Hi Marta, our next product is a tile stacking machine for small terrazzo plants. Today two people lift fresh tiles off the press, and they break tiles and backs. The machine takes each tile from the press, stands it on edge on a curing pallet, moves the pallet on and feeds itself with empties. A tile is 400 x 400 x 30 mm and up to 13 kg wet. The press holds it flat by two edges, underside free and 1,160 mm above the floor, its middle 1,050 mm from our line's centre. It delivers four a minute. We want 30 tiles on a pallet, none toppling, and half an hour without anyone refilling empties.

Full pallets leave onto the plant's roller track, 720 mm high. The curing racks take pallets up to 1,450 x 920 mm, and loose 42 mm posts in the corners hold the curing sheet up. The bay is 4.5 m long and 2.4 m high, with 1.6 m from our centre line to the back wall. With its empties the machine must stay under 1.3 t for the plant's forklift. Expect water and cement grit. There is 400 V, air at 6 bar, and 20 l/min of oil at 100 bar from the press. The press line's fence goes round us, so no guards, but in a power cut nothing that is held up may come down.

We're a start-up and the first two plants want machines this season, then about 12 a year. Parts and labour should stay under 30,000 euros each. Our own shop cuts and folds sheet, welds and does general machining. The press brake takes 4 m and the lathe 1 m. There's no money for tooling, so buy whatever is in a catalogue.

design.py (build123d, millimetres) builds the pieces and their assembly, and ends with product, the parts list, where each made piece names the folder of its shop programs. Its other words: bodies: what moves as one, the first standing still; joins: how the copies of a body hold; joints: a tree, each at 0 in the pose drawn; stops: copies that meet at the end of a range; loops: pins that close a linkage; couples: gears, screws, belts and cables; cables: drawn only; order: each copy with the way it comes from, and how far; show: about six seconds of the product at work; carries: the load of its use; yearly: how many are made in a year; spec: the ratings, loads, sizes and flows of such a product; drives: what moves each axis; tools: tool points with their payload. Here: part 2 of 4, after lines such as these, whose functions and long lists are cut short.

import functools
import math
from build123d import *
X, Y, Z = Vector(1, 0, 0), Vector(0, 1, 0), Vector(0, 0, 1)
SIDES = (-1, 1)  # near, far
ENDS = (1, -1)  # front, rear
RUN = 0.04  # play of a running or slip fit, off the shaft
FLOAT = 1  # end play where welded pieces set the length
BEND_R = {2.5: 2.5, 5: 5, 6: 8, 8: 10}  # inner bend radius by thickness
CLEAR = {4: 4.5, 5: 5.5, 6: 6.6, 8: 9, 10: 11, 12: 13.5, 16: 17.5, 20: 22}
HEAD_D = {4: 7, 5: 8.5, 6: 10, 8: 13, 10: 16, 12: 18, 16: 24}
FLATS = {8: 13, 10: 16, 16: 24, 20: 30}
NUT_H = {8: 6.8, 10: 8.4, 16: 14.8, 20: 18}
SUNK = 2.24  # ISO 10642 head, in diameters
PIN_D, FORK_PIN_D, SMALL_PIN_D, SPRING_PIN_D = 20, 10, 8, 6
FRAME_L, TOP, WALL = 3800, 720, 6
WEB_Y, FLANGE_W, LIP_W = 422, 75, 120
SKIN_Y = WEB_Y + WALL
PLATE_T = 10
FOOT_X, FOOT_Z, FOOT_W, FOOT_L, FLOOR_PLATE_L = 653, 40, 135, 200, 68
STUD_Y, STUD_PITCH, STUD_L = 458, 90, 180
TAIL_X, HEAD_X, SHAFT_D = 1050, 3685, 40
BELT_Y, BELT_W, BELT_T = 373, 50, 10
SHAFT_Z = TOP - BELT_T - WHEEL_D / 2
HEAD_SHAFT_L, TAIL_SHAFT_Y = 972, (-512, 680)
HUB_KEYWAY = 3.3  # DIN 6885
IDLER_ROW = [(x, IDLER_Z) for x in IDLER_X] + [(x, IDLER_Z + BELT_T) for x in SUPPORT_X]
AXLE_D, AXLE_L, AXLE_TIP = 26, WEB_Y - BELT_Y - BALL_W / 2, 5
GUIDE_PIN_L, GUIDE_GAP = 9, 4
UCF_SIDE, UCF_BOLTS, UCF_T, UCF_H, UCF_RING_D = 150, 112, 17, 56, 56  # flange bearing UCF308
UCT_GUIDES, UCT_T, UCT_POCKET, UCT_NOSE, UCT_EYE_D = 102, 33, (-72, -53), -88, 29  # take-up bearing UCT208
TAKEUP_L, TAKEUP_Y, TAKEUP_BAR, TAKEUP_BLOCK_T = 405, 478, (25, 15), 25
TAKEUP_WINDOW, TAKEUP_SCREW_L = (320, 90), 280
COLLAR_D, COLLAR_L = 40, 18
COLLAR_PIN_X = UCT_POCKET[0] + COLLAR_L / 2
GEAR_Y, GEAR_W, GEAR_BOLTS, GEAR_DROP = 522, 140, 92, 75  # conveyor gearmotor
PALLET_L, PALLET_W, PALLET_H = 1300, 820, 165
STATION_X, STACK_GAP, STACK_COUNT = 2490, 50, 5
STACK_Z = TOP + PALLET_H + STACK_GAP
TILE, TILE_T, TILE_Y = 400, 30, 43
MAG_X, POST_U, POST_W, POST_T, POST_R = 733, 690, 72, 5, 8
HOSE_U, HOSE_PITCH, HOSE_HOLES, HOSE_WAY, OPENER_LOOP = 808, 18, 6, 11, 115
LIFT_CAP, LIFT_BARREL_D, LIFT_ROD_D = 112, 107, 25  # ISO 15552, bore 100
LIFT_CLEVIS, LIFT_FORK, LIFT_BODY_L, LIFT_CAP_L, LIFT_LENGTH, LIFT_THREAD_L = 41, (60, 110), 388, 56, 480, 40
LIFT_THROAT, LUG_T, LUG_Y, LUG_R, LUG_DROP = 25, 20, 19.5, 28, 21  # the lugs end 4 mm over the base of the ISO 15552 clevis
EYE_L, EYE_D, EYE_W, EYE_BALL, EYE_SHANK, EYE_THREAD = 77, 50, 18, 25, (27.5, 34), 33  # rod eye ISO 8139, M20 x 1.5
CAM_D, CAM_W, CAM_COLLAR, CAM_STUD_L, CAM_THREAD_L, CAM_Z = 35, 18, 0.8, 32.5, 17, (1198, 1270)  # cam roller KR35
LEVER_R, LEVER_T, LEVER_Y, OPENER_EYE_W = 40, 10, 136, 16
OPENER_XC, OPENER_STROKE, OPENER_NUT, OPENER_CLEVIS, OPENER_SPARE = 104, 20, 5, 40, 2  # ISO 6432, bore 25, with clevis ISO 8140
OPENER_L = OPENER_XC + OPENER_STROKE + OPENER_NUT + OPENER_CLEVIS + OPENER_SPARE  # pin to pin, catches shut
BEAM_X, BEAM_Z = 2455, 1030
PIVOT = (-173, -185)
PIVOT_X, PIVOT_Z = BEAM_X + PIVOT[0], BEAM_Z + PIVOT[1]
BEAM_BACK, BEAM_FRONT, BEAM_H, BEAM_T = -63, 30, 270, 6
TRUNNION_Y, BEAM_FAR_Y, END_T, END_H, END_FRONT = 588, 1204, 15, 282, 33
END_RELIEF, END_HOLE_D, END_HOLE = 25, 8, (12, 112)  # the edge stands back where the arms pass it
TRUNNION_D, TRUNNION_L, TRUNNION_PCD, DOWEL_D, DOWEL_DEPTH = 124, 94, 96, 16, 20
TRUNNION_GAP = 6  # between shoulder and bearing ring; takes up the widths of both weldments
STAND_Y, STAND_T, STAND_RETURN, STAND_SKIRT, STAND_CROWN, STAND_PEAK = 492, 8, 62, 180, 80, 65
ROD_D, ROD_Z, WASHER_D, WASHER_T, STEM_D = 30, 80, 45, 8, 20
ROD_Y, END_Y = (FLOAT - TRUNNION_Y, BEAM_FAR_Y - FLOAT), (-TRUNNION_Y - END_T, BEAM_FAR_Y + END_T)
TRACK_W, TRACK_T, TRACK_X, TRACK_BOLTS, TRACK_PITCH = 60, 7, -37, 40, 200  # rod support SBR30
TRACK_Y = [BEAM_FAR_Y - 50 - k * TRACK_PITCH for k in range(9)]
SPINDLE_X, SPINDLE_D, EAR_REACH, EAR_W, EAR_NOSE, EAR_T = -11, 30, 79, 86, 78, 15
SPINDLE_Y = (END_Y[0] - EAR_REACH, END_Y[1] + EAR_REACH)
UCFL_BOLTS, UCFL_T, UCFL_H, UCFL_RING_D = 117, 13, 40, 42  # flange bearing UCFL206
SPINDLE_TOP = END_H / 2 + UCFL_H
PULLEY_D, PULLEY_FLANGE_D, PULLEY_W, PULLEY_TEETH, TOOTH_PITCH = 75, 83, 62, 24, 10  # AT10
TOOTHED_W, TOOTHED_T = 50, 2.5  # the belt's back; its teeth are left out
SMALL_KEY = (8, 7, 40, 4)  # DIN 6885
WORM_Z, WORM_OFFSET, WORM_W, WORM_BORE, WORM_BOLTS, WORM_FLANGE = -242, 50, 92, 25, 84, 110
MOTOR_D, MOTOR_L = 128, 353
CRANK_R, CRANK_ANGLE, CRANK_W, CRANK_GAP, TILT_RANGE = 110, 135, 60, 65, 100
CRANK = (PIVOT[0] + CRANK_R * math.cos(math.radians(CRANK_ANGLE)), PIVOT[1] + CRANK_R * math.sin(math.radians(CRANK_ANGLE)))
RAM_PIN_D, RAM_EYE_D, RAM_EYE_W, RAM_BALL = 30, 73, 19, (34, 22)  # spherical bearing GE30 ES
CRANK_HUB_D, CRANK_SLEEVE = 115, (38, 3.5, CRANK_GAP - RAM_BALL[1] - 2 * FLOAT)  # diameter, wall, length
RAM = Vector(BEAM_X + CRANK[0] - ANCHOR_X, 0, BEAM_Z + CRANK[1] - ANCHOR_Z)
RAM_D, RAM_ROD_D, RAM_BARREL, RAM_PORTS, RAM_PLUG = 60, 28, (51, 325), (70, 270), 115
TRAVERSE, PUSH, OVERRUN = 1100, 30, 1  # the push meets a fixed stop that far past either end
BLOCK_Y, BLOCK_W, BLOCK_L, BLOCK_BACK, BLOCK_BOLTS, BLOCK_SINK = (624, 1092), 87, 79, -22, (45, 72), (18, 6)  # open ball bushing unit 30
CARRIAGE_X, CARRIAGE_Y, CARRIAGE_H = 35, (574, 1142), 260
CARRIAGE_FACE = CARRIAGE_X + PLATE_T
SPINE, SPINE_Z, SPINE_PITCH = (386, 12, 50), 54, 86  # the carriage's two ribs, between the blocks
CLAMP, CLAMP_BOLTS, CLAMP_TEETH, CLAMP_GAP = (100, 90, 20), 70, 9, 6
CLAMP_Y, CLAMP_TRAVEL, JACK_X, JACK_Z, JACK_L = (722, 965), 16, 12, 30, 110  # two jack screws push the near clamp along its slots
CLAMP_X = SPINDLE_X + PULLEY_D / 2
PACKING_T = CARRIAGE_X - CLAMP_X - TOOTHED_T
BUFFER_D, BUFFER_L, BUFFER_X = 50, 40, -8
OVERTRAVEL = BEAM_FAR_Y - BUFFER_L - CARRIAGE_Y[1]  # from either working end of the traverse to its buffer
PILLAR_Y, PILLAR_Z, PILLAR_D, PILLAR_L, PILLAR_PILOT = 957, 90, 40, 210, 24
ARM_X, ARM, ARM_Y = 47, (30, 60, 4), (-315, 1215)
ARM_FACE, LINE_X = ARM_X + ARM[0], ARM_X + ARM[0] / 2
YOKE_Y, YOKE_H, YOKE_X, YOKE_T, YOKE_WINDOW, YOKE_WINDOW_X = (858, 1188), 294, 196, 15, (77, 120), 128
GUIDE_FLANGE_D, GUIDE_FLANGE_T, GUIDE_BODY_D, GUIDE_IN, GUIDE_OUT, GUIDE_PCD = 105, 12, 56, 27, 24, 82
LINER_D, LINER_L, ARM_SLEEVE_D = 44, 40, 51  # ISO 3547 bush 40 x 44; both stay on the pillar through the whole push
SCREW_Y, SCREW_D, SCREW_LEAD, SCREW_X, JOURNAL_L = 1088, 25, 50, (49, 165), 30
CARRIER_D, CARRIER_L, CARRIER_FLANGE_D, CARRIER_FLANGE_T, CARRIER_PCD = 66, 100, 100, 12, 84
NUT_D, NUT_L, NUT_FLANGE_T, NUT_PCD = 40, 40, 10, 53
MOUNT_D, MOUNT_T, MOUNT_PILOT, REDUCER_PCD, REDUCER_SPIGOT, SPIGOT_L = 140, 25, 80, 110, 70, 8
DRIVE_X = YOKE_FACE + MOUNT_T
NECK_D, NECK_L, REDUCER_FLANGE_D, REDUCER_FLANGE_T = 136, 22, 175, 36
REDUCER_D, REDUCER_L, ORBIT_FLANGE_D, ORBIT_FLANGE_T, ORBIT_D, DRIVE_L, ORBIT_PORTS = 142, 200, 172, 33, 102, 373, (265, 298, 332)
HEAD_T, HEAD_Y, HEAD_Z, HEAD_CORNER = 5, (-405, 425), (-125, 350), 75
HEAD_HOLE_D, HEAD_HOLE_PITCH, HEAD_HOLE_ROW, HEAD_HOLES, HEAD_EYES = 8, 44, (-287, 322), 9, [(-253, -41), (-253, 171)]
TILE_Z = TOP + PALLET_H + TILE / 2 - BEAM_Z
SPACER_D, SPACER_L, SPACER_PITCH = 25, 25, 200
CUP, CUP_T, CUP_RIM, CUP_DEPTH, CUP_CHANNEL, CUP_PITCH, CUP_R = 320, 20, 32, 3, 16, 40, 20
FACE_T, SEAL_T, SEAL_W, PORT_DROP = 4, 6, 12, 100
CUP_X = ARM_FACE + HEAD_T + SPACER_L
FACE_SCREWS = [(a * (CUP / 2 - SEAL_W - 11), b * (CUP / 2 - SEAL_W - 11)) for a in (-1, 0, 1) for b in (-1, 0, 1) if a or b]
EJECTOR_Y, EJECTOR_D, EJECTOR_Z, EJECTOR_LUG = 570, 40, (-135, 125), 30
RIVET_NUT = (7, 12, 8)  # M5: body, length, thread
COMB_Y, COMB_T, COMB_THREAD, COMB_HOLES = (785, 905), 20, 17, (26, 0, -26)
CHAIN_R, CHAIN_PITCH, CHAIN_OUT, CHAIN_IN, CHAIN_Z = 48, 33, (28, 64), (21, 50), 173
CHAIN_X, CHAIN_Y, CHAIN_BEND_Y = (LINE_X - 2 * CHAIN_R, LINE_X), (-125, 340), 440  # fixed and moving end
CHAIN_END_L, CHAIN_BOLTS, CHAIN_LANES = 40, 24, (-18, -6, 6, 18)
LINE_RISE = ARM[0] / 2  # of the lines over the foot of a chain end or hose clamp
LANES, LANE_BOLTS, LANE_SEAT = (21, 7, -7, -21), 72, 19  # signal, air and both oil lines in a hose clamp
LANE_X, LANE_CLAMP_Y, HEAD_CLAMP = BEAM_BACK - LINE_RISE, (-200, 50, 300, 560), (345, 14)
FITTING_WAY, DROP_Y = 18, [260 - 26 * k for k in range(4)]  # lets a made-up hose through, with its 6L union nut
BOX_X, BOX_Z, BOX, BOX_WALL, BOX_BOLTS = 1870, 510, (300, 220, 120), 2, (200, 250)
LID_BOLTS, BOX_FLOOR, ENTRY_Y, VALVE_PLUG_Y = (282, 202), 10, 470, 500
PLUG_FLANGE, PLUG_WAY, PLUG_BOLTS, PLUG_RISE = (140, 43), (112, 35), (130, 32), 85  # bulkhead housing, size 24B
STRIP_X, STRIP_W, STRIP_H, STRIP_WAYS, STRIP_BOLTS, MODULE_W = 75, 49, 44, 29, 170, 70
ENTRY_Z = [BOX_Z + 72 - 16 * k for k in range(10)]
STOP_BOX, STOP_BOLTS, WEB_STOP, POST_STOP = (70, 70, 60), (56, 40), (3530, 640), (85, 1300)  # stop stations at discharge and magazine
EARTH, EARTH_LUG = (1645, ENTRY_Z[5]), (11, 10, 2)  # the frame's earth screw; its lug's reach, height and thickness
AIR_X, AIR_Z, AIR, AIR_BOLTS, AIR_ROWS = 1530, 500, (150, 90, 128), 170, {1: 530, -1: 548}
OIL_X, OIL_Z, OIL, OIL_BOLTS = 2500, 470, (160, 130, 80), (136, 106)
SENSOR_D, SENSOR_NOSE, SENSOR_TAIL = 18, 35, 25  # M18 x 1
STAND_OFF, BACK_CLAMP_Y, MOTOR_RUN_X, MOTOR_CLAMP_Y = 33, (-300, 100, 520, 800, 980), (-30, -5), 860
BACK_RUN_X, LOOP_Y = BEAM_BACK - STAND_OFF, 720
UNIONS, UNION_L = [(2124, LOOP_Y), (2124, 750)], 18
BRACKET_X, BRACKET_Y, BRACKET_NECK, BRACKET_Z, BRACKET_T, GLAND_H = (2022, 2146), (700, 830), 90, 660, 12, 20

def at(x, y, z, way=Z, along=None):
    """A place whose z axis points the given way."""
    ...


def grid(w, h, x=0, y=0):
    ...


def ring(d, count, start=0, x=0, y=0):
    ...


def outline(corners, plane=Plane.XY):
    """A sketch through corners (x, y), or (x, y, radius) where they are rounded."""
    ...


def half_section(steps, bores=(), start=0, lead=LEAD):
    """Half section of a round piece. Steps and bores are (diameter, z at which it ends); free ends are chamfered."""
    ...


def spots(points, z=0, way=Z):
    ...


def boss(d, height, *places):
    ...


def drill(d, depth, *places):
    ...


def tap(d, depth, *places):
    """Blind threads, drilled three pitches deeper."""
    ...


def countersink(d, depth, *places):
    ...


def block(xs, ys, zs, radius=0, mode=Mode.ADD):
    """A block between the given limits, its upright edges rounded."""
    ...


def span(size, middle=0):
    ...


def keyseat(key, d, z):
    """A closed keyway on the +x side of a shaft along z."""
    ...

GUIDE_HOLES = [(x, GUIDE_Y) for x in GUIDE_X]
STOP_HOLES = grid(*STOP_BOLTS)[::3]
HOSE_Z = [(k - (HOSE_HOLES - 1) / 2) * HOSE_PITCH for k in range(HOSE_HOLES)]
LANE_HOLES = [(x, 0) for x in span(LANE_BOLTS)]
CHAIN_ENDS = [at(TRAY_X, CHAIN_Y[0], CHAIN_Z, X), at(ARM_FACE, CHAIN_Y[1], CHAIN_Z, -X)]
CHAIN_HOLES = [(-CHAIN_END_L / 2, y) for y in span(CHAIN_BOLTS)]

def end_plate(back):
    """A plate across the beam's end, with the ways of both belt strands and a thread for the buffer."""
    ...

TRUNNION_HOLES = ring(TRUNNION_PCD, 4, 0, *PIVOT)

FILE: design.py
def make_trunnion_plate():
    x, z, r = *PIVOT, 78
    with BuildPart() as plate:
        add(end_plate([(-100, END_H / 2, 30), (-146, -62, 200), (x - r, z + 32, 60), (x - r, z - r, r), (x + 45, z - r, r)]))
        drill(DOWEL_D, END_T, at(x, z, END_T))
        drill(CLEAR[10], END_T, *spots(TRUNNION_HOLES, END_T))
        drill(END_HOLE_D, END_T, at(*END_HOLE, END_T))
    return plate.part


def make_far_end_plate():
    return end_plate([(BEAM_BACK - 10, END_H / 2, 5), (BEAM_BACK - 10, -END_H / 2, 5)])


def make_crank_plate():
    """Two of them wrap the beam's back and underside. They carry the far trunnion, and the cylinder's eye between them"""
    x, z, low, high = *PIVOT, -BEAM_H / 2, BEAM_H / 2 - BEND_R[BEAM_T] - BEAM_T
    with BuildPart() as plate:
        extrude(outline([(BEAM_BACK, high), (BEAM_BACK - 8, high), (x - 20, z + 40), (x + 30, z - 50), (BEAM_FRONT - 5, low - 25, 10), (BEAM_FRONT - 5, low),
                         (BEAM_BACK, low, BEND_R[BEAM_T] + BEAM_T)]), END_T)
        with BuildSketch():
            with Locations(PIVOT):
                Circle(TRUNNION_D / 2)
            SlotCenterPoint(((x + CRANK[0]) / 2, (z + CRANK[1]) / 2), CRANK, CRANK_W)
        extrude(amount=END_T)
        drill(DOWEL_D, END_T, at(x, z, END_T))
        drill(CLEAR[10], END_T, *spots(TRUNNION_HOLES, END_T))
        drill(RAM_PIN_D, END_T, at(*CRANK, END_T))
        drill(22, END_T, at(BACK_RUN_X, -ROD_Z, END_T))  # cable way
        block((LANE_X + 7, LANE_X - FITTING_WAY), span(2 * LANES[0] + FITTING_WAY), (0, END_T), 8, Mode.SUBTRACT)  # hose way
    return plate.part


def make_crank_hub():
    """Welded between the crank plates"""
    with BuildPart() as piece:
        boss(CRANK_HUB_D, CRANK_GAP, at(0, 0, 0))
        drill(CLEAR[16], CRANK_GAP, at(0, 0, CRANK_GAP))
        drill(CLEAR[10], CRANK_GAP, *spots(ring(TRUNNION_PCD, 4), CRANK_GAP))
    return piece.part


def make_crank_sleeve():
    """Keeps the cylinder's eye in place on the crank pin"""
    d, wall, length = CRANK_SLEEVE
    return sleeve(d, d - 2 * wall, 0, length)


def make_trunnion():
    with BuildPart() as trunnion:
        revolve(half_section([(TRUNNION_D, END_T), (SHAFT_D + 10, TRUNNION_Y - STAND_Y - UCF_H - TRUNNION_GAP), (SHAFT_D - RUN / 2, TRUNNION_L)]))
        drill(DOWEL_D, DOWEL_DEPTH, at(0, 0, 0, -Z))
        drill(10, END_T, *spots(ring(TRUNNION_PCD, 4), END_T))  # M10
    return trunnion.part


def make_bearing_ear():
    """The origin is the spindle; +y points to the end plate."""
    w = EAR_W / 2
    with BuildPart() as ear:
        extrude(outline([(w, EAR_REACH), (-w, EAR_REACH), (-w, -25, 40), (-20, -EAR_NOSE, 15), (20, -EAR_NOSE, 15), (w, -25, 40)]), EAR_T / 2, both=True)
        Hole(SPINDLE_D / 2 + 5)
        drill(12, EAR_T, *spots(((0, y) for y in span(UCFL_BOLTS)), EAR_T / 2))  # M12
    return ear.part


def make_motor_ear():
    w = WORM_FLANGE / 2
    with BuildPart() as ear:
        extrude(outline([(w, EAR_REACH), (-w, EAR_REACH), (-w, -w, 10), (w, -w, 10)]), PLATE_T / 2, both=True)
        Hole(SPINDLE_D / 2 + 5)
        drill(CLEAR[8], PLATE_T, *spots(grid(WORM_BOLTS, WORM_BOLTS), PLATE_T / 2))
    return ear.part


def make_idler_spindle():
    with BuildPart() as spindle:
        revolve(half_section([(SPINDLE_D, SPINDLE_TOP)], start=-SPINDLE_TOP))  # ground bar h7
        keyseat(SMALL_KEY, SPINDLE_D, 0)
    return spindle.part


def make_drive_spindle():
    with BuildPart() as spindle:
        revolve(half_section([(WORM_BORE - RUN / 2, WORM_Z + WORM_W / 2), (SPINDLE_D, SPINDLE_TOP)], start=WORM_Z - WORM_HUB[3]))  # ground bar h7
        keyseat(SMALL_KEY, SPINDLE_D, 0)
        keyseat(SMALL_KEY, WORM_BORE, WORM_Z)
    return spindle.part


def make_end_washer():
    """Its stem reaches through the end plate to the rod."""
    stem = END_T + FLOAT
    with BuildPart() as washer:
        revolve(half_section([(STEM_D, 0), (WASHER_D, WASHER_T)], start=-stem, lead=0.5))
        countersink(10, WASHER_T + stem, at(0, 0, WASHER_T))
    return washer.part


# ---------------------------------------------------------------- carriage and head; plates lie with x along the beam and y across it

BLOCKS = [(y, k * ROD_Z) for y in BLOCK_Y for k in (-1, 1)]
BLOCK_HOLES = [hole for y, z in BLOCKS for hole in grid(*BLOCK_BOLTS, y, z)]
PILLARS = [(PILLAR_Y, k * PILLAR_Z) for k in (-1, 1)]
SPINES = [(sum(BLOCK_Y) / 2, k * SPINE_Z) for k in (-1, 1)]
SPINE_ROW = [k * SPINE_PITCH for k in range(-2, 3)]
SPINE_HOLES = [(y + along, z) for y, z in SPINES for along in SPINE_ROW]
CLAMP_SLOTS, CLAMP_HOLES = (grid(CLAMP_BOLTS, CLAMP_BOLTS, y) for y in CLAMP_Y)
CARRIER_HOLES = ring(CARRIER_PCD, 4, 0, SCREW_Y)
GUIDE_BOLT_HOLES = [hole for y, z in PILLARS for hole in ring(GUIDE_PCD, 4, 45, y, z)]
REDUCER_HOLES = ring(REDUCER_PCD, 6, 0, SCREW_Y)
EJECTOR_HOLES = [(EJECTOR_Y + EJECTOR_LUG, z) for y, z in PILLARS]
SPACERS = grid(SPACER_PITCH, SPACER_PITCH, TILE_Y, TILE_Z)


def make_carriage_plate():
    with BuildPart() as plate:
        block(CARRIAGE_Y, span(CARRIAGE_H), (0, PLATE_T), 4)
        drill(CLEAR[10], PLATE_T, *spots(BLOCK_HOLES, PLATE_T))
        drill(*BLOCK_SINK, *spots(BLOCK_HOLES, PLATE_T))  # flat seats let the blocks line up on the rods
        drill(PILLAR_PILOT, PLATE_T, *spots(PILLARS, PLATE_T))
        countersink(6, PLATE_T, *spots(SPINE_HOLES, PLATE_T))
        drill(CLEAR[6], PLATE_T, *spots(CLAMP_HOLES, PLATE_T))
        with BuildSketch():
            with Locations(*CLAMP_SLOTS):
                SlotCenterToCenter(CLAMP_TRAVEL, CLEAR[6] + 1)
        extrude(amount=PLATE_T, mode=Mode.SUBTRACT)
        drill(8, PLATE_T, *spots(CARRIER_HOLES, PLATE_T))  # M8
    return plate.part


def make_carriage_rib():
    """Screwed on, so that the plate stays flat under the pillars"""
    length, t, depth = SPINE
    with BuildPart() as rib:
        block(span(length), span(t), span(depth))
        tap(6, 17, *spots(((x, 0) for x in SPINE_ROW), depth / 2))
    return rib.part


def make_striker():
    """Straddles the belt at either end of the carriage, and meets the buffer"""
    gap, wing, nose = TOOTHED_W / 2 + 4, SPINE_Z - 4, BUFFER_X - BUFFER_D / 2
    half = [(CLAMP_X - 5, gap, 3), (CARRIAGE_X, gap), (CARRIAGE_X, wing), (BLOCK_BACK, wing, 5), (BLOCK_BACK, BUFFER_D / 2, 3), (nose, BUFFER_D / 2, 5)]
    with BuildPart() as striker:
        extrude(outline(half + [(c[0], -c[1], *c[2:]) for c in reversed(half)]), PLATE_T)
        drill(8, PLATE_T, *spots(((JACK_X, k * JACK_Z) for k in (-1, 1)), PLATE_T))  # M8
    return striker.part


def make_belt_clamp():
    """One for each end of the belt; z = 0 is its toothed face."""
    with BuildPart() as clamp:
        block(span(CLAMP[0]), span(CLAMP[1]), (-CLAMP[2], 0))
        drill(6, CLAMP[2], *spots(grid(CLAMP_BOLTS, CLAMP_BOLTS)))  # M6
        with BuildSketch():
            with GridLocations(TOOTH_PITCH, 0, CLAMP_TEETH, 1):
                SlotCenterToCenter(TOOTHED_W, CLAMP_GAP, rotation=90)  # takes the AT10 teeth
        extrude(amount=-TOOTHED_T, mode=Mode.SUBTRACT)
    return clamp.part


def make_clamp_cover():
    with BuildPart() as cover:
        block(span(CLAMP[0]), span(CLAMP[1]), (0, PACKING_T), 4)
        drill(CLEAR[6], PACKING_T, *spots(grid(CLAMP_BOLTS, CLAMP_BOLTS), PACKING_T))
    return cover.part


def make_pillar():
    with BuildPart() as pillar:
        revolve(half_section([(PILLAR_PILOT - RUN / 2, 0), (PILLAR_D, PILLAR_L)], start=0.5 - PLATE_T))  # hardened and ground bar h6
        tap(16, 30, at(0, 0, 0.5 - PLATE_T, -Z))
    return pillar.part


def make_nut_carrier():
    with BuildPart() as carrier:
        revolve(half_section([(CARRIER_FLANGE_D, CARRIER_FLANGE_T), (CARRIER_D, CARRIER_L)], [(SCREW_D + 7, CARRIER_L - 45), (NUT_D, CARRIER_L)]))
        drill(CLEAR[8], CARRIER_FLANGE_T, *spots(ring(CARRIER_PCD, 4), CARRIER_FLANGE_T))
        tap(6, 13, *spots(ring(NUT_PCD, 4), CARRIER_L))
    return carrier.part


@functools.cache
def make_lower_arm():
    """Rectangular tube along z."""
    w, h, t = ARM
    with BuildPart() as arm:
        block(span(w), span(h), ARM_Y, t + 1)
        block(span(w - 2 * t), span(h - 2 * t), ARM_Y, 1, Mode.SUBTRACT)
        drill(ARM_SLEEVE_D, w, at(w / 2, 0, PILLAR_Y, X))
        drill(CLEAR[8], h, *[at(0, h / 2, y, Y) for y in COMB_Y])
        drill(RIVET_NUT[0], t, at(w / 2, 0, EJECTOR_Y + EJECTOR_LUG, X))
    return arm.part


def make_upper_arm():
    with BuildPart() as arm:
        add(make_lower_arm())
        drill(FITTING_WAY, ARM[1], *[at(0, ARM[1] / 2, y, Y) for y in DROP_Y])  # the lines come down through it
    return arm.part


def make_arm_sleeve():
    """Welded through the arm, and bored in line with the yoke plate"""
    with BuildPart() as piece:
        revolve(half_section([(ARM_SLEEVE_D - 0.1, LINER_L)], [(LINER_D, LINER_L)]))
    return piece.part


def make_yoke_side():
    arm, back, front = PILLAR_Z + ARM[1] / 2, BEAM_H / 2, YOKE_H / 2
    with BuildPart() as side:
        with BuildSketch():
            with BuildLine():
                Polyline((ARM_FACE, 0), (ARM_FACE, arm), (ARM_X, arm), (ARM_X, back), (ARM_FACE, back))
                SagittaArc((ARM_FACE, back), (YOKE_X, front), -14)
                Line((YOKE_X, front), (YOKE_X, 0))
                mirror(about=Plane.XZ)
            make_face()
            with Locations((YOKE_WINDOW_X, 0)):
                RectangleRounded(*YOKE_WINDOW, 8, mode=Mode.SUBTRACT)
        extrude(amount=YOKE_T)
    return side.part


def make_yoke_plate():
    with BuildPart() as plate:
        block(YOKE_Y, span(YOKE_H), (0, YOKE_T), 2)
        drill(MOUNT_PILOT, YOKE_T, at(SCREW_Y, 0, YOKE_T))
        drill(GUIDE_BODY_D, YOKE_T, *spots(PILLARS, YOKE_T))
        drill(CLEAR[8], YOKE_T, *spots(REDUCER_HOLES, YOKE_T))
        drill(6, YOKE_T, *spots(GUIDE_BOLT_HOLES, YOKE_T))  # M6
    return plate.part


def make_drive_mount():
    with BuildPart() as mount:
        revolve(half_section([(MOUNT_PILOT - RUN, 0), (MOUNT_D, MOUNT_T)], [(REDUCER_SPIGOT, MOUNT_T)], -SPIGOT_L))
        drill(CLEAR[8], MOUNT_T, *spots(ring(REDUCER_PCD, 6), MOUNT_T))
    return mount.part


def make_bush_housing():
    with BuildPart() as housing:
        revolve(half_section([(GUIDE_BODY_D - RUN, 0), (GUIDE_FLANGE_D, GUIDE_FLANGE_T), (GUIDE_BODY_D + 4, GUIDE_OUT)], [(LINER_D, GUIDE_OUT)], -GUIDE_IN))
        countersink(6, GUIDE_FLANGE_T, *spots(ring(GUIDE_PCD, 4, 45), GUIDE_FLANGE_T))
    return housing.part


def make_head_plate():
    (y0, y1), (z0, z1), (y, z) = HEAD_Y, HEAD_Z, HEAD_HOLE_ROW
    rows = [(y + k * HEAD_HOLE_PITCH, z) for k in range(HEAD_HOLES)] + [(y, z - k * HEAD_HOLE_PITCH) for k in range(1, HEAD_HOLES + 1)]
    with BuildPart() as plate:
        extrude(outline([(y0, z0, 5), (y1, z0, 5), (y1, z1 - HEAD_CORNER, 5), (y1 - HEAD_CORNER, z1, 5), (y0, z1, 5)]), HEAD_T)
        drill(HEAD_HOLE_D, HEAD_T, *spots(rows + HEAD_EYES, HEAD_T))
        drill(CLEAR[8], HEAD_T, *spots(SPACERS, HEAD_T))
        drill(24, HEAD_T, at(TILE_Y, TILE_Z - PORT_DROP, HEAD_T))  # way of the vacuum elbow
        drill(5, HEAD_T, *spots(((CHAIN_Y[1] + x, CHAIN_Z + y) for x, y in CHAIN_HOLES), HEAD_T))  # M5
        drill(6, HEAD_T, *spots(((HEAD_CLAMP[0], z) for z in span(LANE_BOLTS, HEAD_CLAMP[1])), HEAD_T))  # M6
    return plate.part


def make_spacer():
    with BuildPart() as spacer:
        revolve(half_section([(SPACER_D, SPACER_L)], lead=0.5))
        Hole(CLEAR[8] / 2)
    return spacer.part


CHANNELS = [k * CUP_PITCH for k in range(-3, 4)]


def make_vacuum_box():
    with BuildPart() as box:
        block(span(CUP), span(CUP), (0, CUP_T), CUP_R)
        with BuildSketch(Plane.XY.offset(CUP_T)):
            with Locations(*[(0, y) for y in CHANNELS]):
                SlotOverall(CUP - 2 * CUP_RIM, CUP_CHANNEL)
            SlotCenterToCenter(2 * CHANNELS[-1], CUP_CHANNEL, rotation=90)
        extrude(amount=-CUP_DEPTH, mode=Mode.SUBTRACT)
        tap(8, 12, *spots(grid(SPACER_PITCH, SPACER_PITCH), 0, -Z))
        tap(4, 10, *spots(FACE_SCREWS, CUP_T))
        drill(12, CUP_T, at(0, -PORT_DROP, CUP_T))  # M12 x 1.5 port
    return box.part


def make_suction_face():
    with BuildPart() as face:
        block(span(CUP - 2 * SEAL_W - 2), span(CUP - 2 * SEAL_W - 2), (0, FACE_T), CUP_R - SEAL_W)
        drill(5, FACE_T, *spots(((x, y) for x in CHANNELS for y in CHANNELS), FACE_T))
        countersink(4, FACE_T, *spots(FACE_SCREWS, FACE_T))
    return face.part


def make_foam_seal():
    with BuildPart() as seal:
        block(span(CUP), span(CUP), (0, SEAL_T), CUP_R)
        block(span(CUP - 2 * SEAL_W), span(CUP - 2 * SEAL_W), (0, SEAL_T), CUP_R - SEAL_W, Mode.SUBTRACT)
    return seal.part


def make_hose_comb():
    half = PILLAR_Z - ARM[1] / 2
    with BuildPart() as comb:
        Box(ARM[0], COMB_T, 2 * half)
        drill(FITTING_WAY, COMB_T, *[at(0, COMB_T / 2, z, Y) for z in COMB_HOLES])
        tap(8, COMB_THREAD, at(0, 0, half), at(0, 0, -half, -Z))
    return comb.part


# ---------------------------------------------------------------- standard parts

def hexagon(flats, zs, mode=Mode.ADD):
    with BuildSketch(Plane.XY.offset(zs[0])) as sketch:
        RegularPolygon(flats / 2, 6, major_radius=False)
    extrude(sketch.sketch, zs[1] - zs[0], mode=mode)


@functools.cache
def cap_screw(d, length):
    with BuildPart() as screw:
        revolve(half_section([(d, 0), (HEAD_D[d], d)], start=-length, lead=0.5))
        hexagon(0.8 * d, (d / 2, d), Mode.SUBTRACT)
    return screw.part


@functools.cache
def sunk_screw(d, length):
    with BuildPart() as screw:
        revolve(outline([(0, 0), (SUNK * d / 2, 0), (d / 2, (1 - SUNK) * d / 2), (d / 2, -length), (0, -length)], Plane.XZ))
        hexagon(0.6 * d, (-0.44 * d, 0), Mode.SUBTRACT)
    return screw.part


@functools.cache
def button_screw(d, length):
    with BuildPart() as screw:
        revolve(outline([(0, -length), (d / 2, -length), (d / 2, 0), (0.875 * d, 0), (0.8 * d, 0.22 * d), (0.35 * d, 0.55 * d), (0, 0.55 * d)], Plane.XZ))
        hexagon(0.6 * d, (0.22 * d, 0.55 * d), Mode.SUBTRACT)
    return screw.part


@functools.cache
def hex_bolt(d, length):
    with BuildPart() as bolt:
        boss(d, length, at(0, 0, -length))
        hexagon(FLATS[d], (0, {8: 5.3, 20: 12.5}[d]))
    return bolt.part


@functools.cache
def nut(d, thin=False):
    with BuildPart() as piece:
        hexagon(FLATS[d], (0, d / 2 if thin else NUT_H[d]))
        Hole(d / 2)
    return piece.part


def make_takeup_screw():
    with BuildPart() as screw:
        add(hex_bolt(20, TAKEUP_SCREW_L))
        drill(SPRING_PIN_D, COLLAR_D, at(0, COLLAR_D / 2, UCT_POCKET[1] - COLLAR_PIN_X - TAKEUP_SCREW_L, Y))
    return screw.part


@functools.cache
def sleeve(d, bore, start, end, lead=0):
    """Rings, bushes, studs and plain pins."""
    with BuildPart() as piece:
        revolve(half_section([(d, end)], [(bore, end)], start, lead))
    return piece.part


def washer(d, bore, t):
    return sleeve(d, bore, 0, t)


@functools.cache
def clip(bore, outside, t, gap):
    with BuildPart() as piece:
        add(sleeve(outside, bore, 0, t))
        block((0, outside), span(gap), (0, t), mode=Mode.SUBTRACT)
    return piece.part


@functools.cache
def clevis_pin(d, grip, groove_d, groove):
    with BuildPart() as pin:
        revolve(half_section([(1.4 * d, 0), (d - RUN, grip), (groove_d, grip + groove), (d - RUN, grip + groove + 3)], start=-3, lead=0.5))
    return pin.part


@functools.cache
def key(size, d):
    """Drawn where it lies in a shaft along z."""
    with BuildPart() as piece:
        with BuildSketch(Plane((d / 2 - size[3], 0, 0), x_dir=Z, z_dir=X)):
            SlotOverall(size[2], size[0])
        extrude(amount=size[1])
    return piece.part


UCF_RING, UCT_RING, UCFL_RING = (UCF_RING_D, SHAFT_D, 4, UCF_H), (UCF_RING_D, SHAFT_D, -19, 32), (UCFL_RING_D, SPINDLE_D, 2, UCFL_H)
GEAR_HUB, WORM_HUB = (UCF_RING_D, SHAFT_D, 0, TAIL_SHAFT_Y[1] - GEAR_Y), (40, WORM_BORE, -WORM_W / 2, WORM_W / 2 + 12)


def set_screw_at(size, radius=None):
    d, bore, start, end = size
    return at(-(radius or bore / 2 + 6), 0, end - 5, -X)


def hub(size, keyed=None):
    """The turning part of an insert bearing or a hollow-shaft gearbox."""
    d, bore, start, end = size
    with BuildPart() as piece:
        add(sleeve(*size, 1))
        drill(6, d / 2, set_screw_at(size, d / 2))
        if keyed:
            block((0, bore / 2 + HUB_KEYWAY), span(keyed[0]), (start, end), mode=Mode.SUBTRACT)
    return piece.part


def belt(centres, d, t, width):
    with BuildPart() as piece:
        with BuildSketch():
            with Locations((centres / 2, 0)):
                SlotCenterToCenter(centres, d + 2 * t)
                SlotCenterToCenter(centres, d, mode=Mode.SUBTRACT)
        extrude(amount=width / 2, both=True)
    return piece.part


# ---------------------------------------------------------------- bought units

def make_flange_bearing():
    with BuildPart() as unit:
        block(span(UCF_SIDE), span(UCF_SIDE), (0, UCF_T), 18)
        revolve(outline([(0, UCF_T), (62, UCF_T), (57, 40, 5), (45, 40), (45, 36), (0, 36)], Plane.XZ))
        drill(UCF_RING_D + 0.1, UCF_H, at(0, 0, UCF_H))
        drill(19, UCF_T, *spots(grid(UCF_BOLTS, UCF_BOLTS), UCF_T))
        boss(7, 14, at(0, -56, 28, -Y))  # grease nipple
    return unit.part


def make_oval_bearing():
    with BuildPart() as unit:
        extrude(outline([(48, 0, 40), (0, 95, 17), (-48, 0, 40), (0, -95, 17)]), UCFL_T)
        revolve(outline([(0, UCFL_T), (40, UCFL_T), (37, 31, 4), (0, 31)], Plane.XZ))
        drill(UCFL_RING_D + 0.1, UCFL_H, at(0, 0, UCFL_H))
        drill(16, UCFL_T, *spots(((0, y) for y in span(UCFL_BOLTS)), UCFL_T))
    return unit.part


def make_takeup_bearing():
    with BuildPart() as unit:
        with BuildSketch():
            Circle(56)
            Rectangle(83, 114)
        extrude(amount=UCT_T / 2, both=True)
        block((UCT_NOSE, 0), span(83), span(UCT_T), 6)
        revolve(half_section([(94, 21)], start=-21, lead=3))
        block(UCT_POCKET, span(49), span(UCT_T), mode=Mode.SUBTRACT)
        for k in (-1, 1):
            block(span(120), (k * UCT_GUIDES / 2, k * 60), span(TAKEUP_BAR[1] + 0.4), mode=Mode.SUBTRACT)
        drill(UCT_EYE_D, UCT_POCKET[0] - UCT_NOSE, at(UCT_NOSE, 0, 0, -X))
        Hole(UCF_RING_D / 2 + 0.05)
    return unit.part


GEAR_PLUGS = [(-200, -GEAR_DROP - 20, GEAR_W / 2 + 105), (-200, -GEAR_DROP - 45, GEAR_W / 2 + 105)]


def make_conveyor_gearmotor():
    """z is the output, from the face of the torque arm; y points down"""
    with BuildPart() as unit:
        block((-110, 85), (-80, 145), (0, GEAR_W), 25)
        boss(150, 220, at(-110, GEAR_DROP, GEAR_W / 2, -X))  # motor
        boss(158, 140, at(-330, GEAR_DROP, GEAR_W / 2, -X))  # cowl over brake, encoder and fan
        block((-320, -215), span(120, GEAR_DROP), (GEAR_W / 2, GEAR_W / 2 + 130), 8)  # terminal box
        boss(20, 15, *[at(x, -y, z, -X) for x, y, z in GEAR_PLUGS])
        drill(UCF_RING_D + 0.1, GEAR_W, at(0, 0, GEAR_W))
        drill(10, 20, *spots(grid(GEAR_BOLTS, GEAR_BOLTS), 0, -Z))
    return unit.part


WORM_PLUGS = [(WORM_OFFSET + 75, -145, 74), (WORM_OFFSET + 75, -185, 74)]
WORM_FACE = -END_H / 2 - WORM_Z


def make_traverse_gearmotor():
    with BuildPart() as unit:
        block((-60, WORM_OFFSET + 38), span(120), span(WORM_W), 16)
        boss(76, WORM_FACE - PLATE_T, at(0, 0, 0))
        block(span(WORM_FLANGE), span(WORM_FLANGE), (WORM_FACE - PLATE_T, WORM_FACE), 10)
        boss(MOTOR_D - 8, MOTOR_L - 180, at(WORM_OFFSET, -60, 0, -Y))  # motor
        boss(MOTOR_D, 120, at(WORM_OFFSET, -MOTOR_L, 0, Y))  # cowl over brake, encoder and fan
        block((WORM_OFFSET + 40, WORM_OFFSET + 112), (-210, -120), (-50, 42))  # terminal box
        block((WORM_OFFSET + 108, WORM_OFFSET + 122), (-220, -110), (-62, 48), 3)
        for x, y, z in WORM_PLUGS:  # angled sockets
            block((x, x + 22), span(20, y), (40, z + 10), 3)
        drill(40.1, WORM_FACE + WORM_W / 2, at(0, 0, WORM_FACE))
        drill(8, PLATE_T, *spots(grid(WORM_BOLTS, WORM_BOLTS), WORM_FACE))
    return unit.part


def make_timing_pulley():
    half = PULLEY_W / 2
    with BuildPart() as pulley:
        revolve(half_section([(PULLEY_FLANGE_D, 4 - half), (PULLEY_D, half - 4), (PULLEY_FLANGE_D, half)], [(SPINDLE_D, half)], -half))
        with BuildSketch():
            with PolarLocations(PULLEY_D / 2, PULLEY_TEETH):
                Rectangle(2 * TOOTHED_T, 5)
        extrude(amount=half - 4, both=True, mode=Mode.SUBTRACT)
        block((0, SPINDLE_D / 2 + HUB_KEYWAY), span(SMALL_KEY[0]), (-half, half), mode=Mode.SUBTRACT)
        drill(8, PULLEY_D / 2, at(-PULLEY_D / 2, 0, 0, -X))
    return pulley.part


def make_guide_rod():
    with BuildPart() as rod:
        revolve(half_section([(ROD_D - RUN / 4, ROD_Y[1])], start=ROD_Y[0]))
        drill(10, 28, at(0, 0, ROD_Y[1]), at(0, 0, ROD_Y[0], -Z))
    return rod.part


def make_rod_support():
    """Runs along z, behind the rod's axis."""
    foot, w = TRACK_X + TRACK_T, TRACK_W / 2
    half = [(0, 5), (-14, 5), (foot, 13), (foot, w), (TRACK_X, w)]
    with BuildPart() as support:
        with BuildSketch(Plane.XY.offset(ROD_Y[0])):
            Polygon(*half, *[(x, -y) for x, y in reversed(half)], align=None)
            Circle((ROD_D - RUN / 4) / 2, mode=Mode.SUBTRACT)
        extrude(amount=ROD_Y[1] - ROD_Y[0])
        drill(CLEAR[6], TRACK_T, *[at(foot, across, y, X) for y in TRACK_Y for across in span(TRACK_BOLTS)])
    return support.part


def make_buffer():
    with BuildPart() as buffer:
        revolve(half_section([(10, 0), (BUFFER_D, BUFFER_L)], start=-END_T))
    return buffer.part


def make_linear_block():
    """z = 0 is the rod's axis, which runs along x; it is open toward the support."""
    with BuildPart() as unit:
        block(span(BLOCK_L), span(BLOCK_W), (BLOCK_BACK, CARRIAGE_X))
        extrude(outline([(0, 0), (-12, BLOCK_BACK), (12, BLOCK_BACK)], Plane.YZ), BLOCK_L / 2, both=True, mode=Mode.SUBTRACT)
        drill(ROD_D + RUN, BLOCK_L, at(BLOCK_L / 2, 0, 0, X))
        drill(10, 22, *spots(grid(*BLOCK_BOLTS), CARRIAGE_X))
    return unit.part

def make_chain_end():
    """z = 0 is its foot; the chain leaves along x, and a comb at the back grips the lines."""
    w, top = CHAIN_OUT[1], LINE_RISE + CHAIN_OUT[0] / 2
    with BuildPart() as end:
        block((-CHAIN_END_L, 0), span(w), (0, top))
        block((8 - CHAIN_END_L, 0), span(CHAIN_IN[1]), (5, top), mode=Mode.SUBTRACT)
        drill(10.2, 8, *[at(-CHAIN_END_L, y, LINE_RISE, -X) for y in CHAIN_LANES])
        drill(CLEAR[5], 5, *spots(CHAIN_HOLES, 5))
    return end.part


def make_energy_chain():
    with BuildLine() as way:
        Line((CHAIN_X[0], CHAIN_Y[0]), (CHAIN_X[0], CHAIN_BEND_Y))
        RadiusArc((CHAIN_X[0], CHAIN_BEND_Y), (CHAIN_X[1], CHAIN_BEND_Y), CHAIN_R)
        Line((CHAIN_X[1], CHAIN_BEND_Y), (CHAIN_X[1], CHAIN_Y[1] + OVERTRAVEL + FLOAT))
    path = way.wire()
    links = round(path.length / CHAIN_PITCH)
    with BuildPart() as chain:
        for (t, w), mode in ((CHAIN_OUT, Mode.ADD), (CHAIN_IN, Mode.SUBTRACT)):
            with BuildSketch(Plane.XY.offset(CHAIN_Z)):
                trace(path, t)
            extrude(amount=w / 2, both=True, mode=mode)
        with Locations(*[at(*(path @ ((k + 0.5) / links) + Z * CHAIN_Z), Z, path % ((k + 0.5) / links)) for k in range(links)]):
            Box(CHAIN_PITCH / 2, CHAIN_OUT[0] + 4, CHAIN_IN[1] - 2, mode=Mode.SUBTRACT)  # between the crossbars
        with Locations(CHAIN_ENDS[0]):
            add(make_chain_end())
    return chain.part


ORBIT_WAY = Vector(math.cos(math.radians(30)), -math.sin(math.radians(30)), 0)
ORBIT_PORT_R = ORBIT_D / 2 + 12


def make_push_drive():
    """Planetary stage and orbital motor; z = 0 is the face of its neck."""
    flange, motor = NECK_L + REDUCER_FLANGE_T, REDUCER_L + ORBIT_FLANGE_T
    seam = NECK_L + REDUCER_FLANGE_T / 2
    with BuildPart() as unit:
        revolve(half_section([(REDUCER_SPIGOT - RUN, 0), (NECK_D, NECK_L), (REDUCER_FLANGE_D, seam - 1), (REDUCER_FLANGE_D - 3, seam + 1), (REDUCER_FLANGE_D, flange),
                              (REDUCER_D, REDUCER_L), (ORBIT_FLANGE_D, motor), (ORBIT_D + 18, motor + 12), (ORBIT_D, DRIVE_L - 24), (ORBIT_D + 4, DRIVE_L)], start=-SPIGOT_L, lead=2))
        drill(45.1, 48, at(0, 0, -SPIGOT_L, -Z))
        drill(8, 20, *spots(ring(REDUCER_PCD, 6), 0, -Z))
        drill(10, 8, *spots(ring(ORBIT_FLANGE_D - 18, 6, 30), motor), *spots(ring(REDUCER_FLANGE_D - 17, 6), flange))  # sockets of its own screws
        drill(13, 8, *spots(ring(ORBIT_D - 18, 4) + [(0, 0)], DRIVE_L))
        boss(20, ORBIT_PORT_R, *[at(0, 0, z, ORBIT_WAY, Z) for z in ORBIT_PORTS])  # two G1/2 ports and the sensor's socket
    return unit.part


JOURNAL_PIN_X = SCREW_X[1] + JOURNAL_L / 2


def make_push_output():
    with BuildPart() as shaft:
        revolve(half_section([(40, DRIVE_X - SPIGOT_L), (45, DRIVE_X + 39.9)], [(PIN_D, SCREW_X[1] + JOURNAL_L + 1), (0, DRIVE_X + 39.9)], SCREW_X[1]))
        drill(SPRING_PIN_D, 40, at(0, 20, JOURNAL_PIN_X, Y))
    return shaft.part


def make_ball_screw():
    """Its collar meets the nut, as the outer stop. The ball track is left out"""
    with BuildPart() as screw:
        stop = CARRIAGE_FACE + CARRIER_L - NUT_L - PUSH - OVERRUN
        revolve(half_section([(SCREW_D + 5, stop), (SCREW_D, SCREW_X[1]), (PIN_D - RUN / 2, SCREW_X[1] + JOURNAL_L)], start=SCREW_X[0]))
        drill(SPRING_PIN_D, PIN_D, at(0, PIN_D / 2, JOURNAL_PIN_X, Y))
    return screw.part


def make_ball_nut():
    with BuildPart() as piece:
        revolve(half_section([(NUT_D - RUN, 0), (CARRIER_D, NUT_FLANGE_T)], [(SCREW_D + 0.1, NUT_FLANGE_T)], -NUT_L))
        drill(CLEAR[6], NUT_FLANGE_T, *spots(ring(NUT_PCD, 4), NUT_FLANGE_T))
    return piece.part


LIFT_PORTS = (-LIFT_CLEVIS - LIFT_CAP_L / 2, -LIFT_CLEVIS - LIFT_BODY_L + 22, -LIFT_CLEVIS - LIFT_BODY_L + 46)
LIFT_PORT_Y = LIFT_CAP / 2 + 12


def make_lift_cylinder():
    """The origin is the clevis pin, along y."""
    foot = -LIFT_CLEVIS - LIFT_BODY_L
    with BuildPart() as unit:
        extrude(outline([(-38, -LIFT_CLEVIS), (38, -LIFT_CLEVIS), (18, 22, 20), (-18, 22, 20)], Plane.XZ), LIFT_FORK[1] / 2, both=True)
        block(span(LIFT_CAP), span(LIFT_FORK[0]), (-LIFT_THROAT, LUG_R), mode=Mode.SUBTRACT)
        block(span(LIFT_FORK[1]), span(LIFT_FORK[1]), (-LIFT_CLEVIS, -LIFT_THROAT), 6)
        drill(PIN_D, LIFT_FORK[1], at(0, LIFT_FORK[1] / 2, 0, Y))
        boss(LIFT_BARREL_D, LIFT_BODY_L, at(0, 0, foot))
        for z in (foot, -LIFT_CLEVIS - LIFT_CAP_L):
            block(span(LIFT_CAP), span(LIFT_CAP), (z, z + LIFT_CAP_L), 6)
        boss(55, 36, at(0, 0, foot, -Z))
        boss(18, LIFT_PORT_Y, *[at(0, 0, z, Y) for z in LIFT_PORTS])  # check valves and the transducer's socket
        drill(LIFT_ROD_D + 0.1, LIFT_BODY_L, at(0, 0, foot - 36, -Z))
    return unit.part


def make_lift_rod():
    with BuildPart() as rod:
        revolve(half_section([(20, -LIFT_LENGTH), (LIFT_ROD_D, -80)], start=-LIFT_LENGTH - LIFT_THREAD_L))
    return rod.part


def make_cam_roller():
    """Stud and turning ring as one solid"""
    with BuildPart() as piece:
        revolve(half_section([(16, CAM_THREAD_L - CAM_STUD_L), (16 - RUN / 2, 0), (27, CAM_COLLAR), (CAM_D, CAM_COLLAR + CAM_W)], start=-CAM_STUD_L))
        hexagon(8, (CAM_W - 5, CAM_W + CAM_COLLAR), Mode.SUBTRACT)
    return piece.part


def make_rod_eye():
    """The origin is its pin, along y. Ball and eye as one solid"""
    with BuildPart() as eye:
        revolve(half_section([(EYE_SHANK[0], EYE_L - 10), (EYE_SHANK[1], EYE_L)], start=EYE_D / 2 - 4))
        boss(EYE_D, EYE_W, at(0, -EYE_W / 2, 0, Y))
        boss(PIN_D + 4, EYE_BALL, at(0, -EYE_BALL / 2, 0, Y))
        drill(PIN_D, EYE_BALL, at(0, EYE_BALL / 2, 0, Y))
        drill(20, EYE_THREAD, at(0, 0, EYE_L))
    return eye.part


OPENER_PORTS, OPENER_D, OPENER_ROD_D, OPENER_FORK_W = (28, 54, 80), 28, 10, 20


def make_opener():
    """The origin is its rear eye, along y."""
    pin, nose = SMALL_PIN_D, OPENER_XC + OPENER_STROKE - 6
    with BuildPart() as unit:
        extrude(outline([(-pin, -pin, 7), (pin, -pin, 7), (pin, 14), (-pin, 14)], Plane.XZ), OPENER_EYE_W / 2, both=True)
        revolve(half_section([(OPENER_D, nose - 22), (22, nose)], start=14))
        boss(11, OPENER_D / 2 + 10, *[at(0, 0, z, -Y) for z in OPENER_PORTS])
        drill(pin, OPENER_EYE_W, at(0, OPENER_EYE_W / 2, 0, Y))
        drill(OPENER_ROD_D + 0.1, nose - 20, at(0, 0, nose))
    return unit.part


def make_opener_rod():
    w, root, start = OPENER_FORK_W / 2, OPENER_L - OPENER_CLEVIS, 50
    with BuildPart() as rod:
        boss(OPENER_ROD_D, root - start, at(0, 0, start))
        hexagon(17, (root - OPENER_NUT, root))
        extrude(outline([(-w, root), (w, root), (w, OPENER_L + 12, 8), (-w, OPENER_L + 12, 8)], Plane.XZ), w, both=True)
        block((-w, w), span(LEVER_T + 0.4), (OPENER_L - 20, OPENER_L + 12), mode=Mode.SUBTRACT)
        drill(FORK_PIN_D, 2 * w, at(0, w, OPENER_L, Y))
    return rod.part


def ram_eye(z, way):
    """An eye along y, with its neck and grease nipple. Its spherical bearing is drawn as one with it"""
    ball, w = RAM_BALL
    block(span(ball), span(RAM_EYE_W), (z, z + way * (RAM_BARREL[0] + 2)))
    boss(RAM_EYE_D, RAM_EYE_W, at(0, -RAM_EYE_W / 2, z, Y))
    boss(ball, w, at(0, -w / 2, z, Y))
    boss(7, RAM_EYE_D / 2 + 10, at(0, 0, z, X))
    drill(RAM_PIN_D, w, at(0, w / 2, z, Y))


def make_tilt_cylinder():
    foot, gland = RAM_BARREL
    with BuildPart() as unit:
        revolve(half_section([(RAM_D, gland)], start=foot))
        ram_eye(0, 1)
        boss(22, RAM_D / 2 + 10, *[at(0, 0, z, Y) for z in (*RAM_PORTS, RAM_PLUG)])
        drill(RAM_ROD_D + 0.1, gland - foot - 6, at(0, 0, gland))
    return unit.part


def make_tilt_rod():
    start = RAM_BARREL[1] - 90
    with BuildPart() as rod:
        boss(RAM_ROD_D, RAM.length - RAM_BARREL[0] - start, at(0, 0, start))
        ram_eye(RAM.length, -1)
    return rod.part


EJECTOR_PORTS = (HEAD_CLAMP[1] + LANES[0], HEAD_CLAMP[1] + LANES[1], TILE_Z - PORT_DROP)  # signal, air, vacuum


def make_ejector():
    """Upright, with filter and silencer; x = 0 is the face of its two lugs."""
    x = EJECTOR_D / 2 + 2
    with BuildPart() as unit:
        boss(EJECTOR_D - 4, EJECTOR_Z[1] - EJECTOR_Z[0] - 30, at(x, 0, EJECTOR_Z[0]))
        for z in (EJECTOR_Z[0], EJECTOR_Z[1] - 60):
            block(span(EJECTOR_D, x), span(EJECTOR_D), (z, z + 36), 6)
        boss(EJECTOR_D, 20, at(x, 10, EJECTOR_Z[1] - 10, -Y))  # vacuum switch
        drill(EJECTOR_D - 12, 2, at(x, -10, EJECTOR_Z[1] - 10, -Y))
        for k in (-1, 1):
            block((0, 6), (-8, EJECTOR_LUG + 8), span(18, k * PILLAR_Z))
            drill(CLEAR[5], 6, at(6, EJECTOR_LUG, k * PILLAR_Z, X))
        signal, air, vacuum = EJECTOR_PORTS
        for zs in ((air - 7, signal + 9), span(18, vacuum)):  # port blocks, between the arms
            block((-LINE_RISE - 7, x), span(20), zs)
    return unit.part


def make_vacuum_elbow():
    """z = 0 is the face of the vacuum box; the hose leaves along x."""
    reach = CUP_X - LINE_X
    with BuildPart() as elbow:
        boss(12, 9, at(0, 0, -9))
        hexagon(17, (0, 8))
        boss(14, reach + 7, at(0, 0, 0))
        boss(12, 11, at(0, 0, reach, X))
        drill(6, reach + 12, at(0, 0, -9, -Z))
        drill(5, 11, at(11, 0, reach, X))
    return elbow.part


def make_sensor():
    """z = 0 is the face of its lock nut; it looks along -z."""
    with BuildPart() as sensor:
        revolve(half_section([(SENSOR_D, SENSOR_TAIL - 12), (12, SENSOR_TAIL)], start=-SENSOR_NOSE, lead=0.5))
        hexagon(24, (0, 4))
    return sensor.part


def grommet(hole, bore, wall):
    with BuildPart() as piece:
        revolve(half_section([(hole + 4, 0), (hole, wall), (hole + 2, wall + 2)], [(bore, wall + 2)], -2, 0.6))
    return piece.part


def make_oil_union():
    """z = 0 is the face of its hexagon."""
    with BuildPart() as union:
        revolve(half_section([(12, UNION_L)], start=-BRACKET_T - UNION_L, lead=0.5))
        hexagon(17, (0, 7))
        Hole(4 / 2)
    return union.part


def make_cable_gland():
    with BuildPart() as gland:
        revolve(half_section([(16, 0), (17, GLAND_H)], start=-8))
        hexagon(19, (0, 5))
        hexagon(19, (9, 16))
        Hole(10.2 / 2)
    return gland.part


def make_cable_clamp():
    """A cushioned ring on a stand-off; the cable runs along x."""
    with BuildPart() as clamp:
        boss(6, BEAM_T, at(0, 0, -BEAM_T))
        hexagon(10, (0, STAND_OFF))
        boss(16, 12, at(-6, 0, STAND_OFF, X))
        drill(10.2, 12, at(6, 0, STAND_OFF, X))
    return clamp.part


def make_hose_clamp():
    """Four lines run along y. Its two halves are drawn as one"""
    top = LINE_RISE + 9
    with BuildPart() as clamp:
        block(span(LANE_BOLTS + 16), span(20), (0, top), 2)
        drill(10.2, 20, *[at(x, 10, LINE_RISE, Y) for x in LANES])
        drill(CLEAR[6], top, *spots(LANE_HOLES, top))
        drill(11, top - LANE_SEAT, *spots(LANE_HOLES, top))
    return clamp.part


PLUG_HOLES = [at(x, BOX[1] / 2, z, Y) for x, z in grid(*PLUG_BOLTS, 0, PLUG_RISE)]


def make_junction_box():
    """z points away from the web, and y down."""
    w, h, d = BOX
    with BuildPart() as box:
        block(span(w), span(h), (0, d), 6)
        block(span(w - 2 * BOX_WALL), span(h - 2 * BOX_WALL), (BOX_WALL, d), 4, Mode.SUBTRACT)
        boss(16, d, *spots(grid(*LID_BOLTS)))
        drill(5, 14, *spots(grid(*LID_BOLTS), d))
        studs = [(x, y) for x in (-STRIP_X, 0, STRIP_X) for y in span(STRIP_BOLTS)]
        boss(12, BOX_FLOOR, *spots(studs))
        drill(5, BOX_FLOOR - 1, *spots(studs, BOX_FLOOR))
        for x, y in grid(*BOX_BOLTS):  # lugs, outside the seal
            block(span(24, x), span(BOX_BOLTS[1] - h, y), (0, 6))
        drill(CLEAR[6], 6, *spots(grid(*BOX_BOLTS), 6))
        for side, count in ((1, 10), (-1, 6)):
            block((side * w / 2, side * (w / 2 + 10)), span(170), span(36, ENTRY_Y - SKIN_Y))  # entry frame with strain relief
            drill(HOSE_WAY, 10 + BOX_WALL, *[at(side * (w / 2 + 10), BOX_Z - z, ENTRY_Y - SKIN_Y, side * X) for z in ENTRY_Z[-count:]])
        block(span(PLUG_FLANGE[0] + 10), (h / 2 - 8, h / 2), span(PLUG_FLANGE[1] + 10, PLUG_RISE))
        block(span(PLUG_WAY[0]), (h / 2 - 8, h / 2), span(PLUG_WAY[1], PLUG_RISE), mode=Mode.SUBTRACT)
        drill(4, 8, *PLUG_HOLES)
    return box.part


def make_earth_lug():
    reach, height, t = EARTH_LUG
    with BuildPart() as lug:
        block((-6, reach + 4), span(12), (0, t), 5)
        boss(6, height, at(reach, 0, 0))
        Hole(CLEAR[6] / 2)
    return lug.part


def make_box_lid():
    with BuildPart() as lid:
        block(span(BOX[0]), span(BOX[1]), (0, 4), 6)
        drill(CLEAR[5], 4, *spots(grid(*LID_BOLTS), 4))
    return lid.part


def rail_unit(width, height, ways):
    """A row of terminals or I/O slices on a length of top-hat rail."""
    with BuildPart() as unit:
        block(span(35), span(STRIP_BOLTS + 14), (0, 4))
        block(span(width), span(STRIP_BOLTS - 16), (4, height - 6))
        with BuildSketch(Plane.XY.offset(height - 6)):
            with GridLocations(0, (STRIP_BOLTS - 16) / ways, 1, ways):
                Rectangle(width - 12, (STRIP_BOLTS - 16) / ways - 1)
        extrude(amount=6)
        drill(CLEAR[5], 4, *spots(((0, y) for y in span(STRIP_BOLTS)), 4))
    return unit.part


def make_supply_socket():
    with BuildPart() as socket:
        block(span(PLUG_FLANGE[0]), span(PLUG_FLANGE[1]), (0, 4), 4)
        block(span(PLUG_WAY[0] - 1), span(PLUG_WAY[1] - 1), (-16, 0), 2)
        block(span(120), span(PLUG_FLANGE[1]), (4, 29), 4)
        block(span(PLUG_WAY[0]), span(PLUG_WAY[1]), (12, 29), 2, Mode.SUBTRACT)
        block((40, 56), (12, 18), (12, 29))  # key
        drill(CLEAR[4], 4, *spots(grid(*PLUG_BOLTS), 4))
    return socket.part


def make_stop_box():
    """Its gland points to -x."""
    w, h, d = STOP_BOX
    with BuildPart() as box:
        block(span(w), span(h), (0, d), 6)
        block(span(44), span(44), (4, d - 4), 6, Mode.SUBTRACT)
        boss(18, 10, at(-w / 2, 0, STAND_OFF, -X))
        drill(22, 4, at(0, 0, d))
        drill(CLEAR[5], d, *spots(STOP_HOLES, d))
        drill(10, d - 7, *spots(STOP_HOLES, d))
    return box.part


def make_stop_button():
    with BuildPart() as button:
        revolve(outline([(0, -36), (11, -36), (11, 0), (15, 0), (15, 16), (20, 16), (20, 30, 8), (0, 30)], Plane.XZ))
    return button.part


def make_air_valves():
    w, h, d = AIR
    with BuildPart() as unit:
        block(span(AIR_BOLTS + 20), span(h), (0, 6), 4)
        block(span(w), span(h), (6, d), 3)
        boss(12, 10, *[at(x, -h / 2, y - SKIN_Y, -Y) for x in HOSE_Z for y in AIR_ROWS.values()])  # push-in fittings and M12 sockets
        boss(22, 30, at(0, h / 2, d / 2, Y))  # air supply coupling
        boss(14, 10, at(0, 0, d), at(w / 2, AIR_Z - ENTRY_Z[6], VALVE_PLUG_Y - SKIN_Y, X))  # outlet to the ejector, and bus socket
        drill(CLEAR[6], 6, *spots(((x, 0) for x in span(AIR_BOLTS)), 6))
    return unit.part


OIL_PORTS = [(OIL_X - 50, OIL_Z + z) for z in (-48, 0, 24, 48)]
OIL_PORT_Y = SKIN_Y + OIL[2] + 14


def make_oil_valves():
    w, h, d = OIL
    with BuildPart() as unit:
        block(span(w), span(h), (0, 6), 4)
        block(span(w - 40), span(h), (6, d), 2)
        for y in span(56):
            block((-25, 55), span(46, y), (d, d + 50), 3)  # proportional valve ISO 4401-03
            boss(40, 55, at(55, y, d + 25, X))
        boss(18, 14, *[at(x - OIL_X, OIL_Z - z, d) for x, z in OIL_PORTS])
        boss(26, 35, *[at(x, h / 2, d / 2, Y) for x in span(50)])  # couplings P and T
        boss(14, 20, at(20 - w / 2, OIL_Z - ENTRY_Z[8], VALVE_PLUG_Y - SKIN_Y, -X))  # socket of the solenoids
        drill(CLEAR[6], 6, *spots(grid(*OIL_BOLTS), 6))
    return unit.part


def make_tile():
    with BuildPart() as tile:
        block(span(TILE), span(TILE), (0, TILE_T))
    return tile.part


# ---------------------------------------------------------------- places

def beam_at(x, y, z, way=Z, along=None):
    return at(BEAM_X + x, y, BEAM_Z + z, way, along)


def on_head(x, points=((0, 0),), way=X):
    """Places on a plane of the carriage or head."""
    return [beam_at(x, y, z, way) for y, z in points]


def mag_at(end, u, y, z, way=None, along=None):
    """A place in the magazine. Unless turned, a plate stands upright with its x pointing outward."""
    return at(MAG_X + end * u, y, z, -end * Y, end * X) if way is None else at(MAG_X + end * u, y, z, way, along)


def on_web(rise, points):
    """Places outside the far web."""
    return [at(x, SKIN_Y + rise, z, Y) for x, z in points]


def from_end(end, x):
    return FRAME_L - x if end > 0 else x


def copies(piece, places):
    return [place * piece for place in places]


CORNERS = [(e, s) for e in ENDS for s in SIDES]
STUDS = [(x, s * STUD_Y) for e, s in CORNERS for x in span(STUD_PITCH, from_end(e, FOOT_X))]
IDLERS = [at(x, s * WEB_Y, z, -s * Y) for s in SIDES for x, z in IDLER_ROW]
GUIDES = [at(x, s * y, TOP) for s in SIDES for x, y in GUIDE_HOLES]
BALL_BEARINGS = [place * Pos(0, 0, AXLE_L) for place in IDLERS] + [place * Pos(0, 0, GUIDE_PIN_L) for place in GUIDES]
WHEELS = [at(x, s * BELT_Y, SHAFT_Z, -s * Y, Z) for x in (TAIL_X, HEAD_X) for s in SIDES]
FLANGE_BEARINGS = [(at(HEAD_X, s * SKIN_Y, SHAFT_Z, s * Y, -s * X), WALL) for s in SIDES] + [(at(PIVOT_X, s * STAND_Y, PIVOT_Z, s * Y, -s * X), STAND_T) for s in SIDES]
FLANGE_BOLTS = [place * Pos(x, y, UCF_T) for place, t in FLANGE_BEARINGS for x, y in grid(UCF_BOLTS, UCF_BOLTS)]
TAKEUPS = [at(TAIL_X, s * TAKEUP_Y, SHAFT_Z, s * Y) for s in SIDES]
PALLETS = [Pos(STATION_X, 0, TOP), Pos(MAG_X, 0, TOP)] + [Pos(MAG_X, 0, STACK_Z + k * PALLET_H) for k in range(STACK_COUNT)]
OVAL_BEARINGS = [beam_at(SPINDLE_X, y, k * END_H / 2, k * Z) for y, k in ((SPINDLE_Y[0], 1), (SPINDLE_Y[0], -1), (SPINDLE_Y[1], 1))]
OVAL_BOLTS = [place * Pos(0, y, UCFL_T) for place in OVAL_BEARINGS for y in span(UCFL_BOLTS)]
SPINDLES = [beam_at(SPINDLE_X, y, 0, Z, -s * Y) for s, y in zip(SIDES, SPINDLE_Y)]
GEAR_HUB_AT, WORM_HUB_AT = at(TAIL_X, GEAR_Y, SHAFT_Z, Y, Z), SPINDLES[1] * at(0, 0, WORM_Z, -Z)
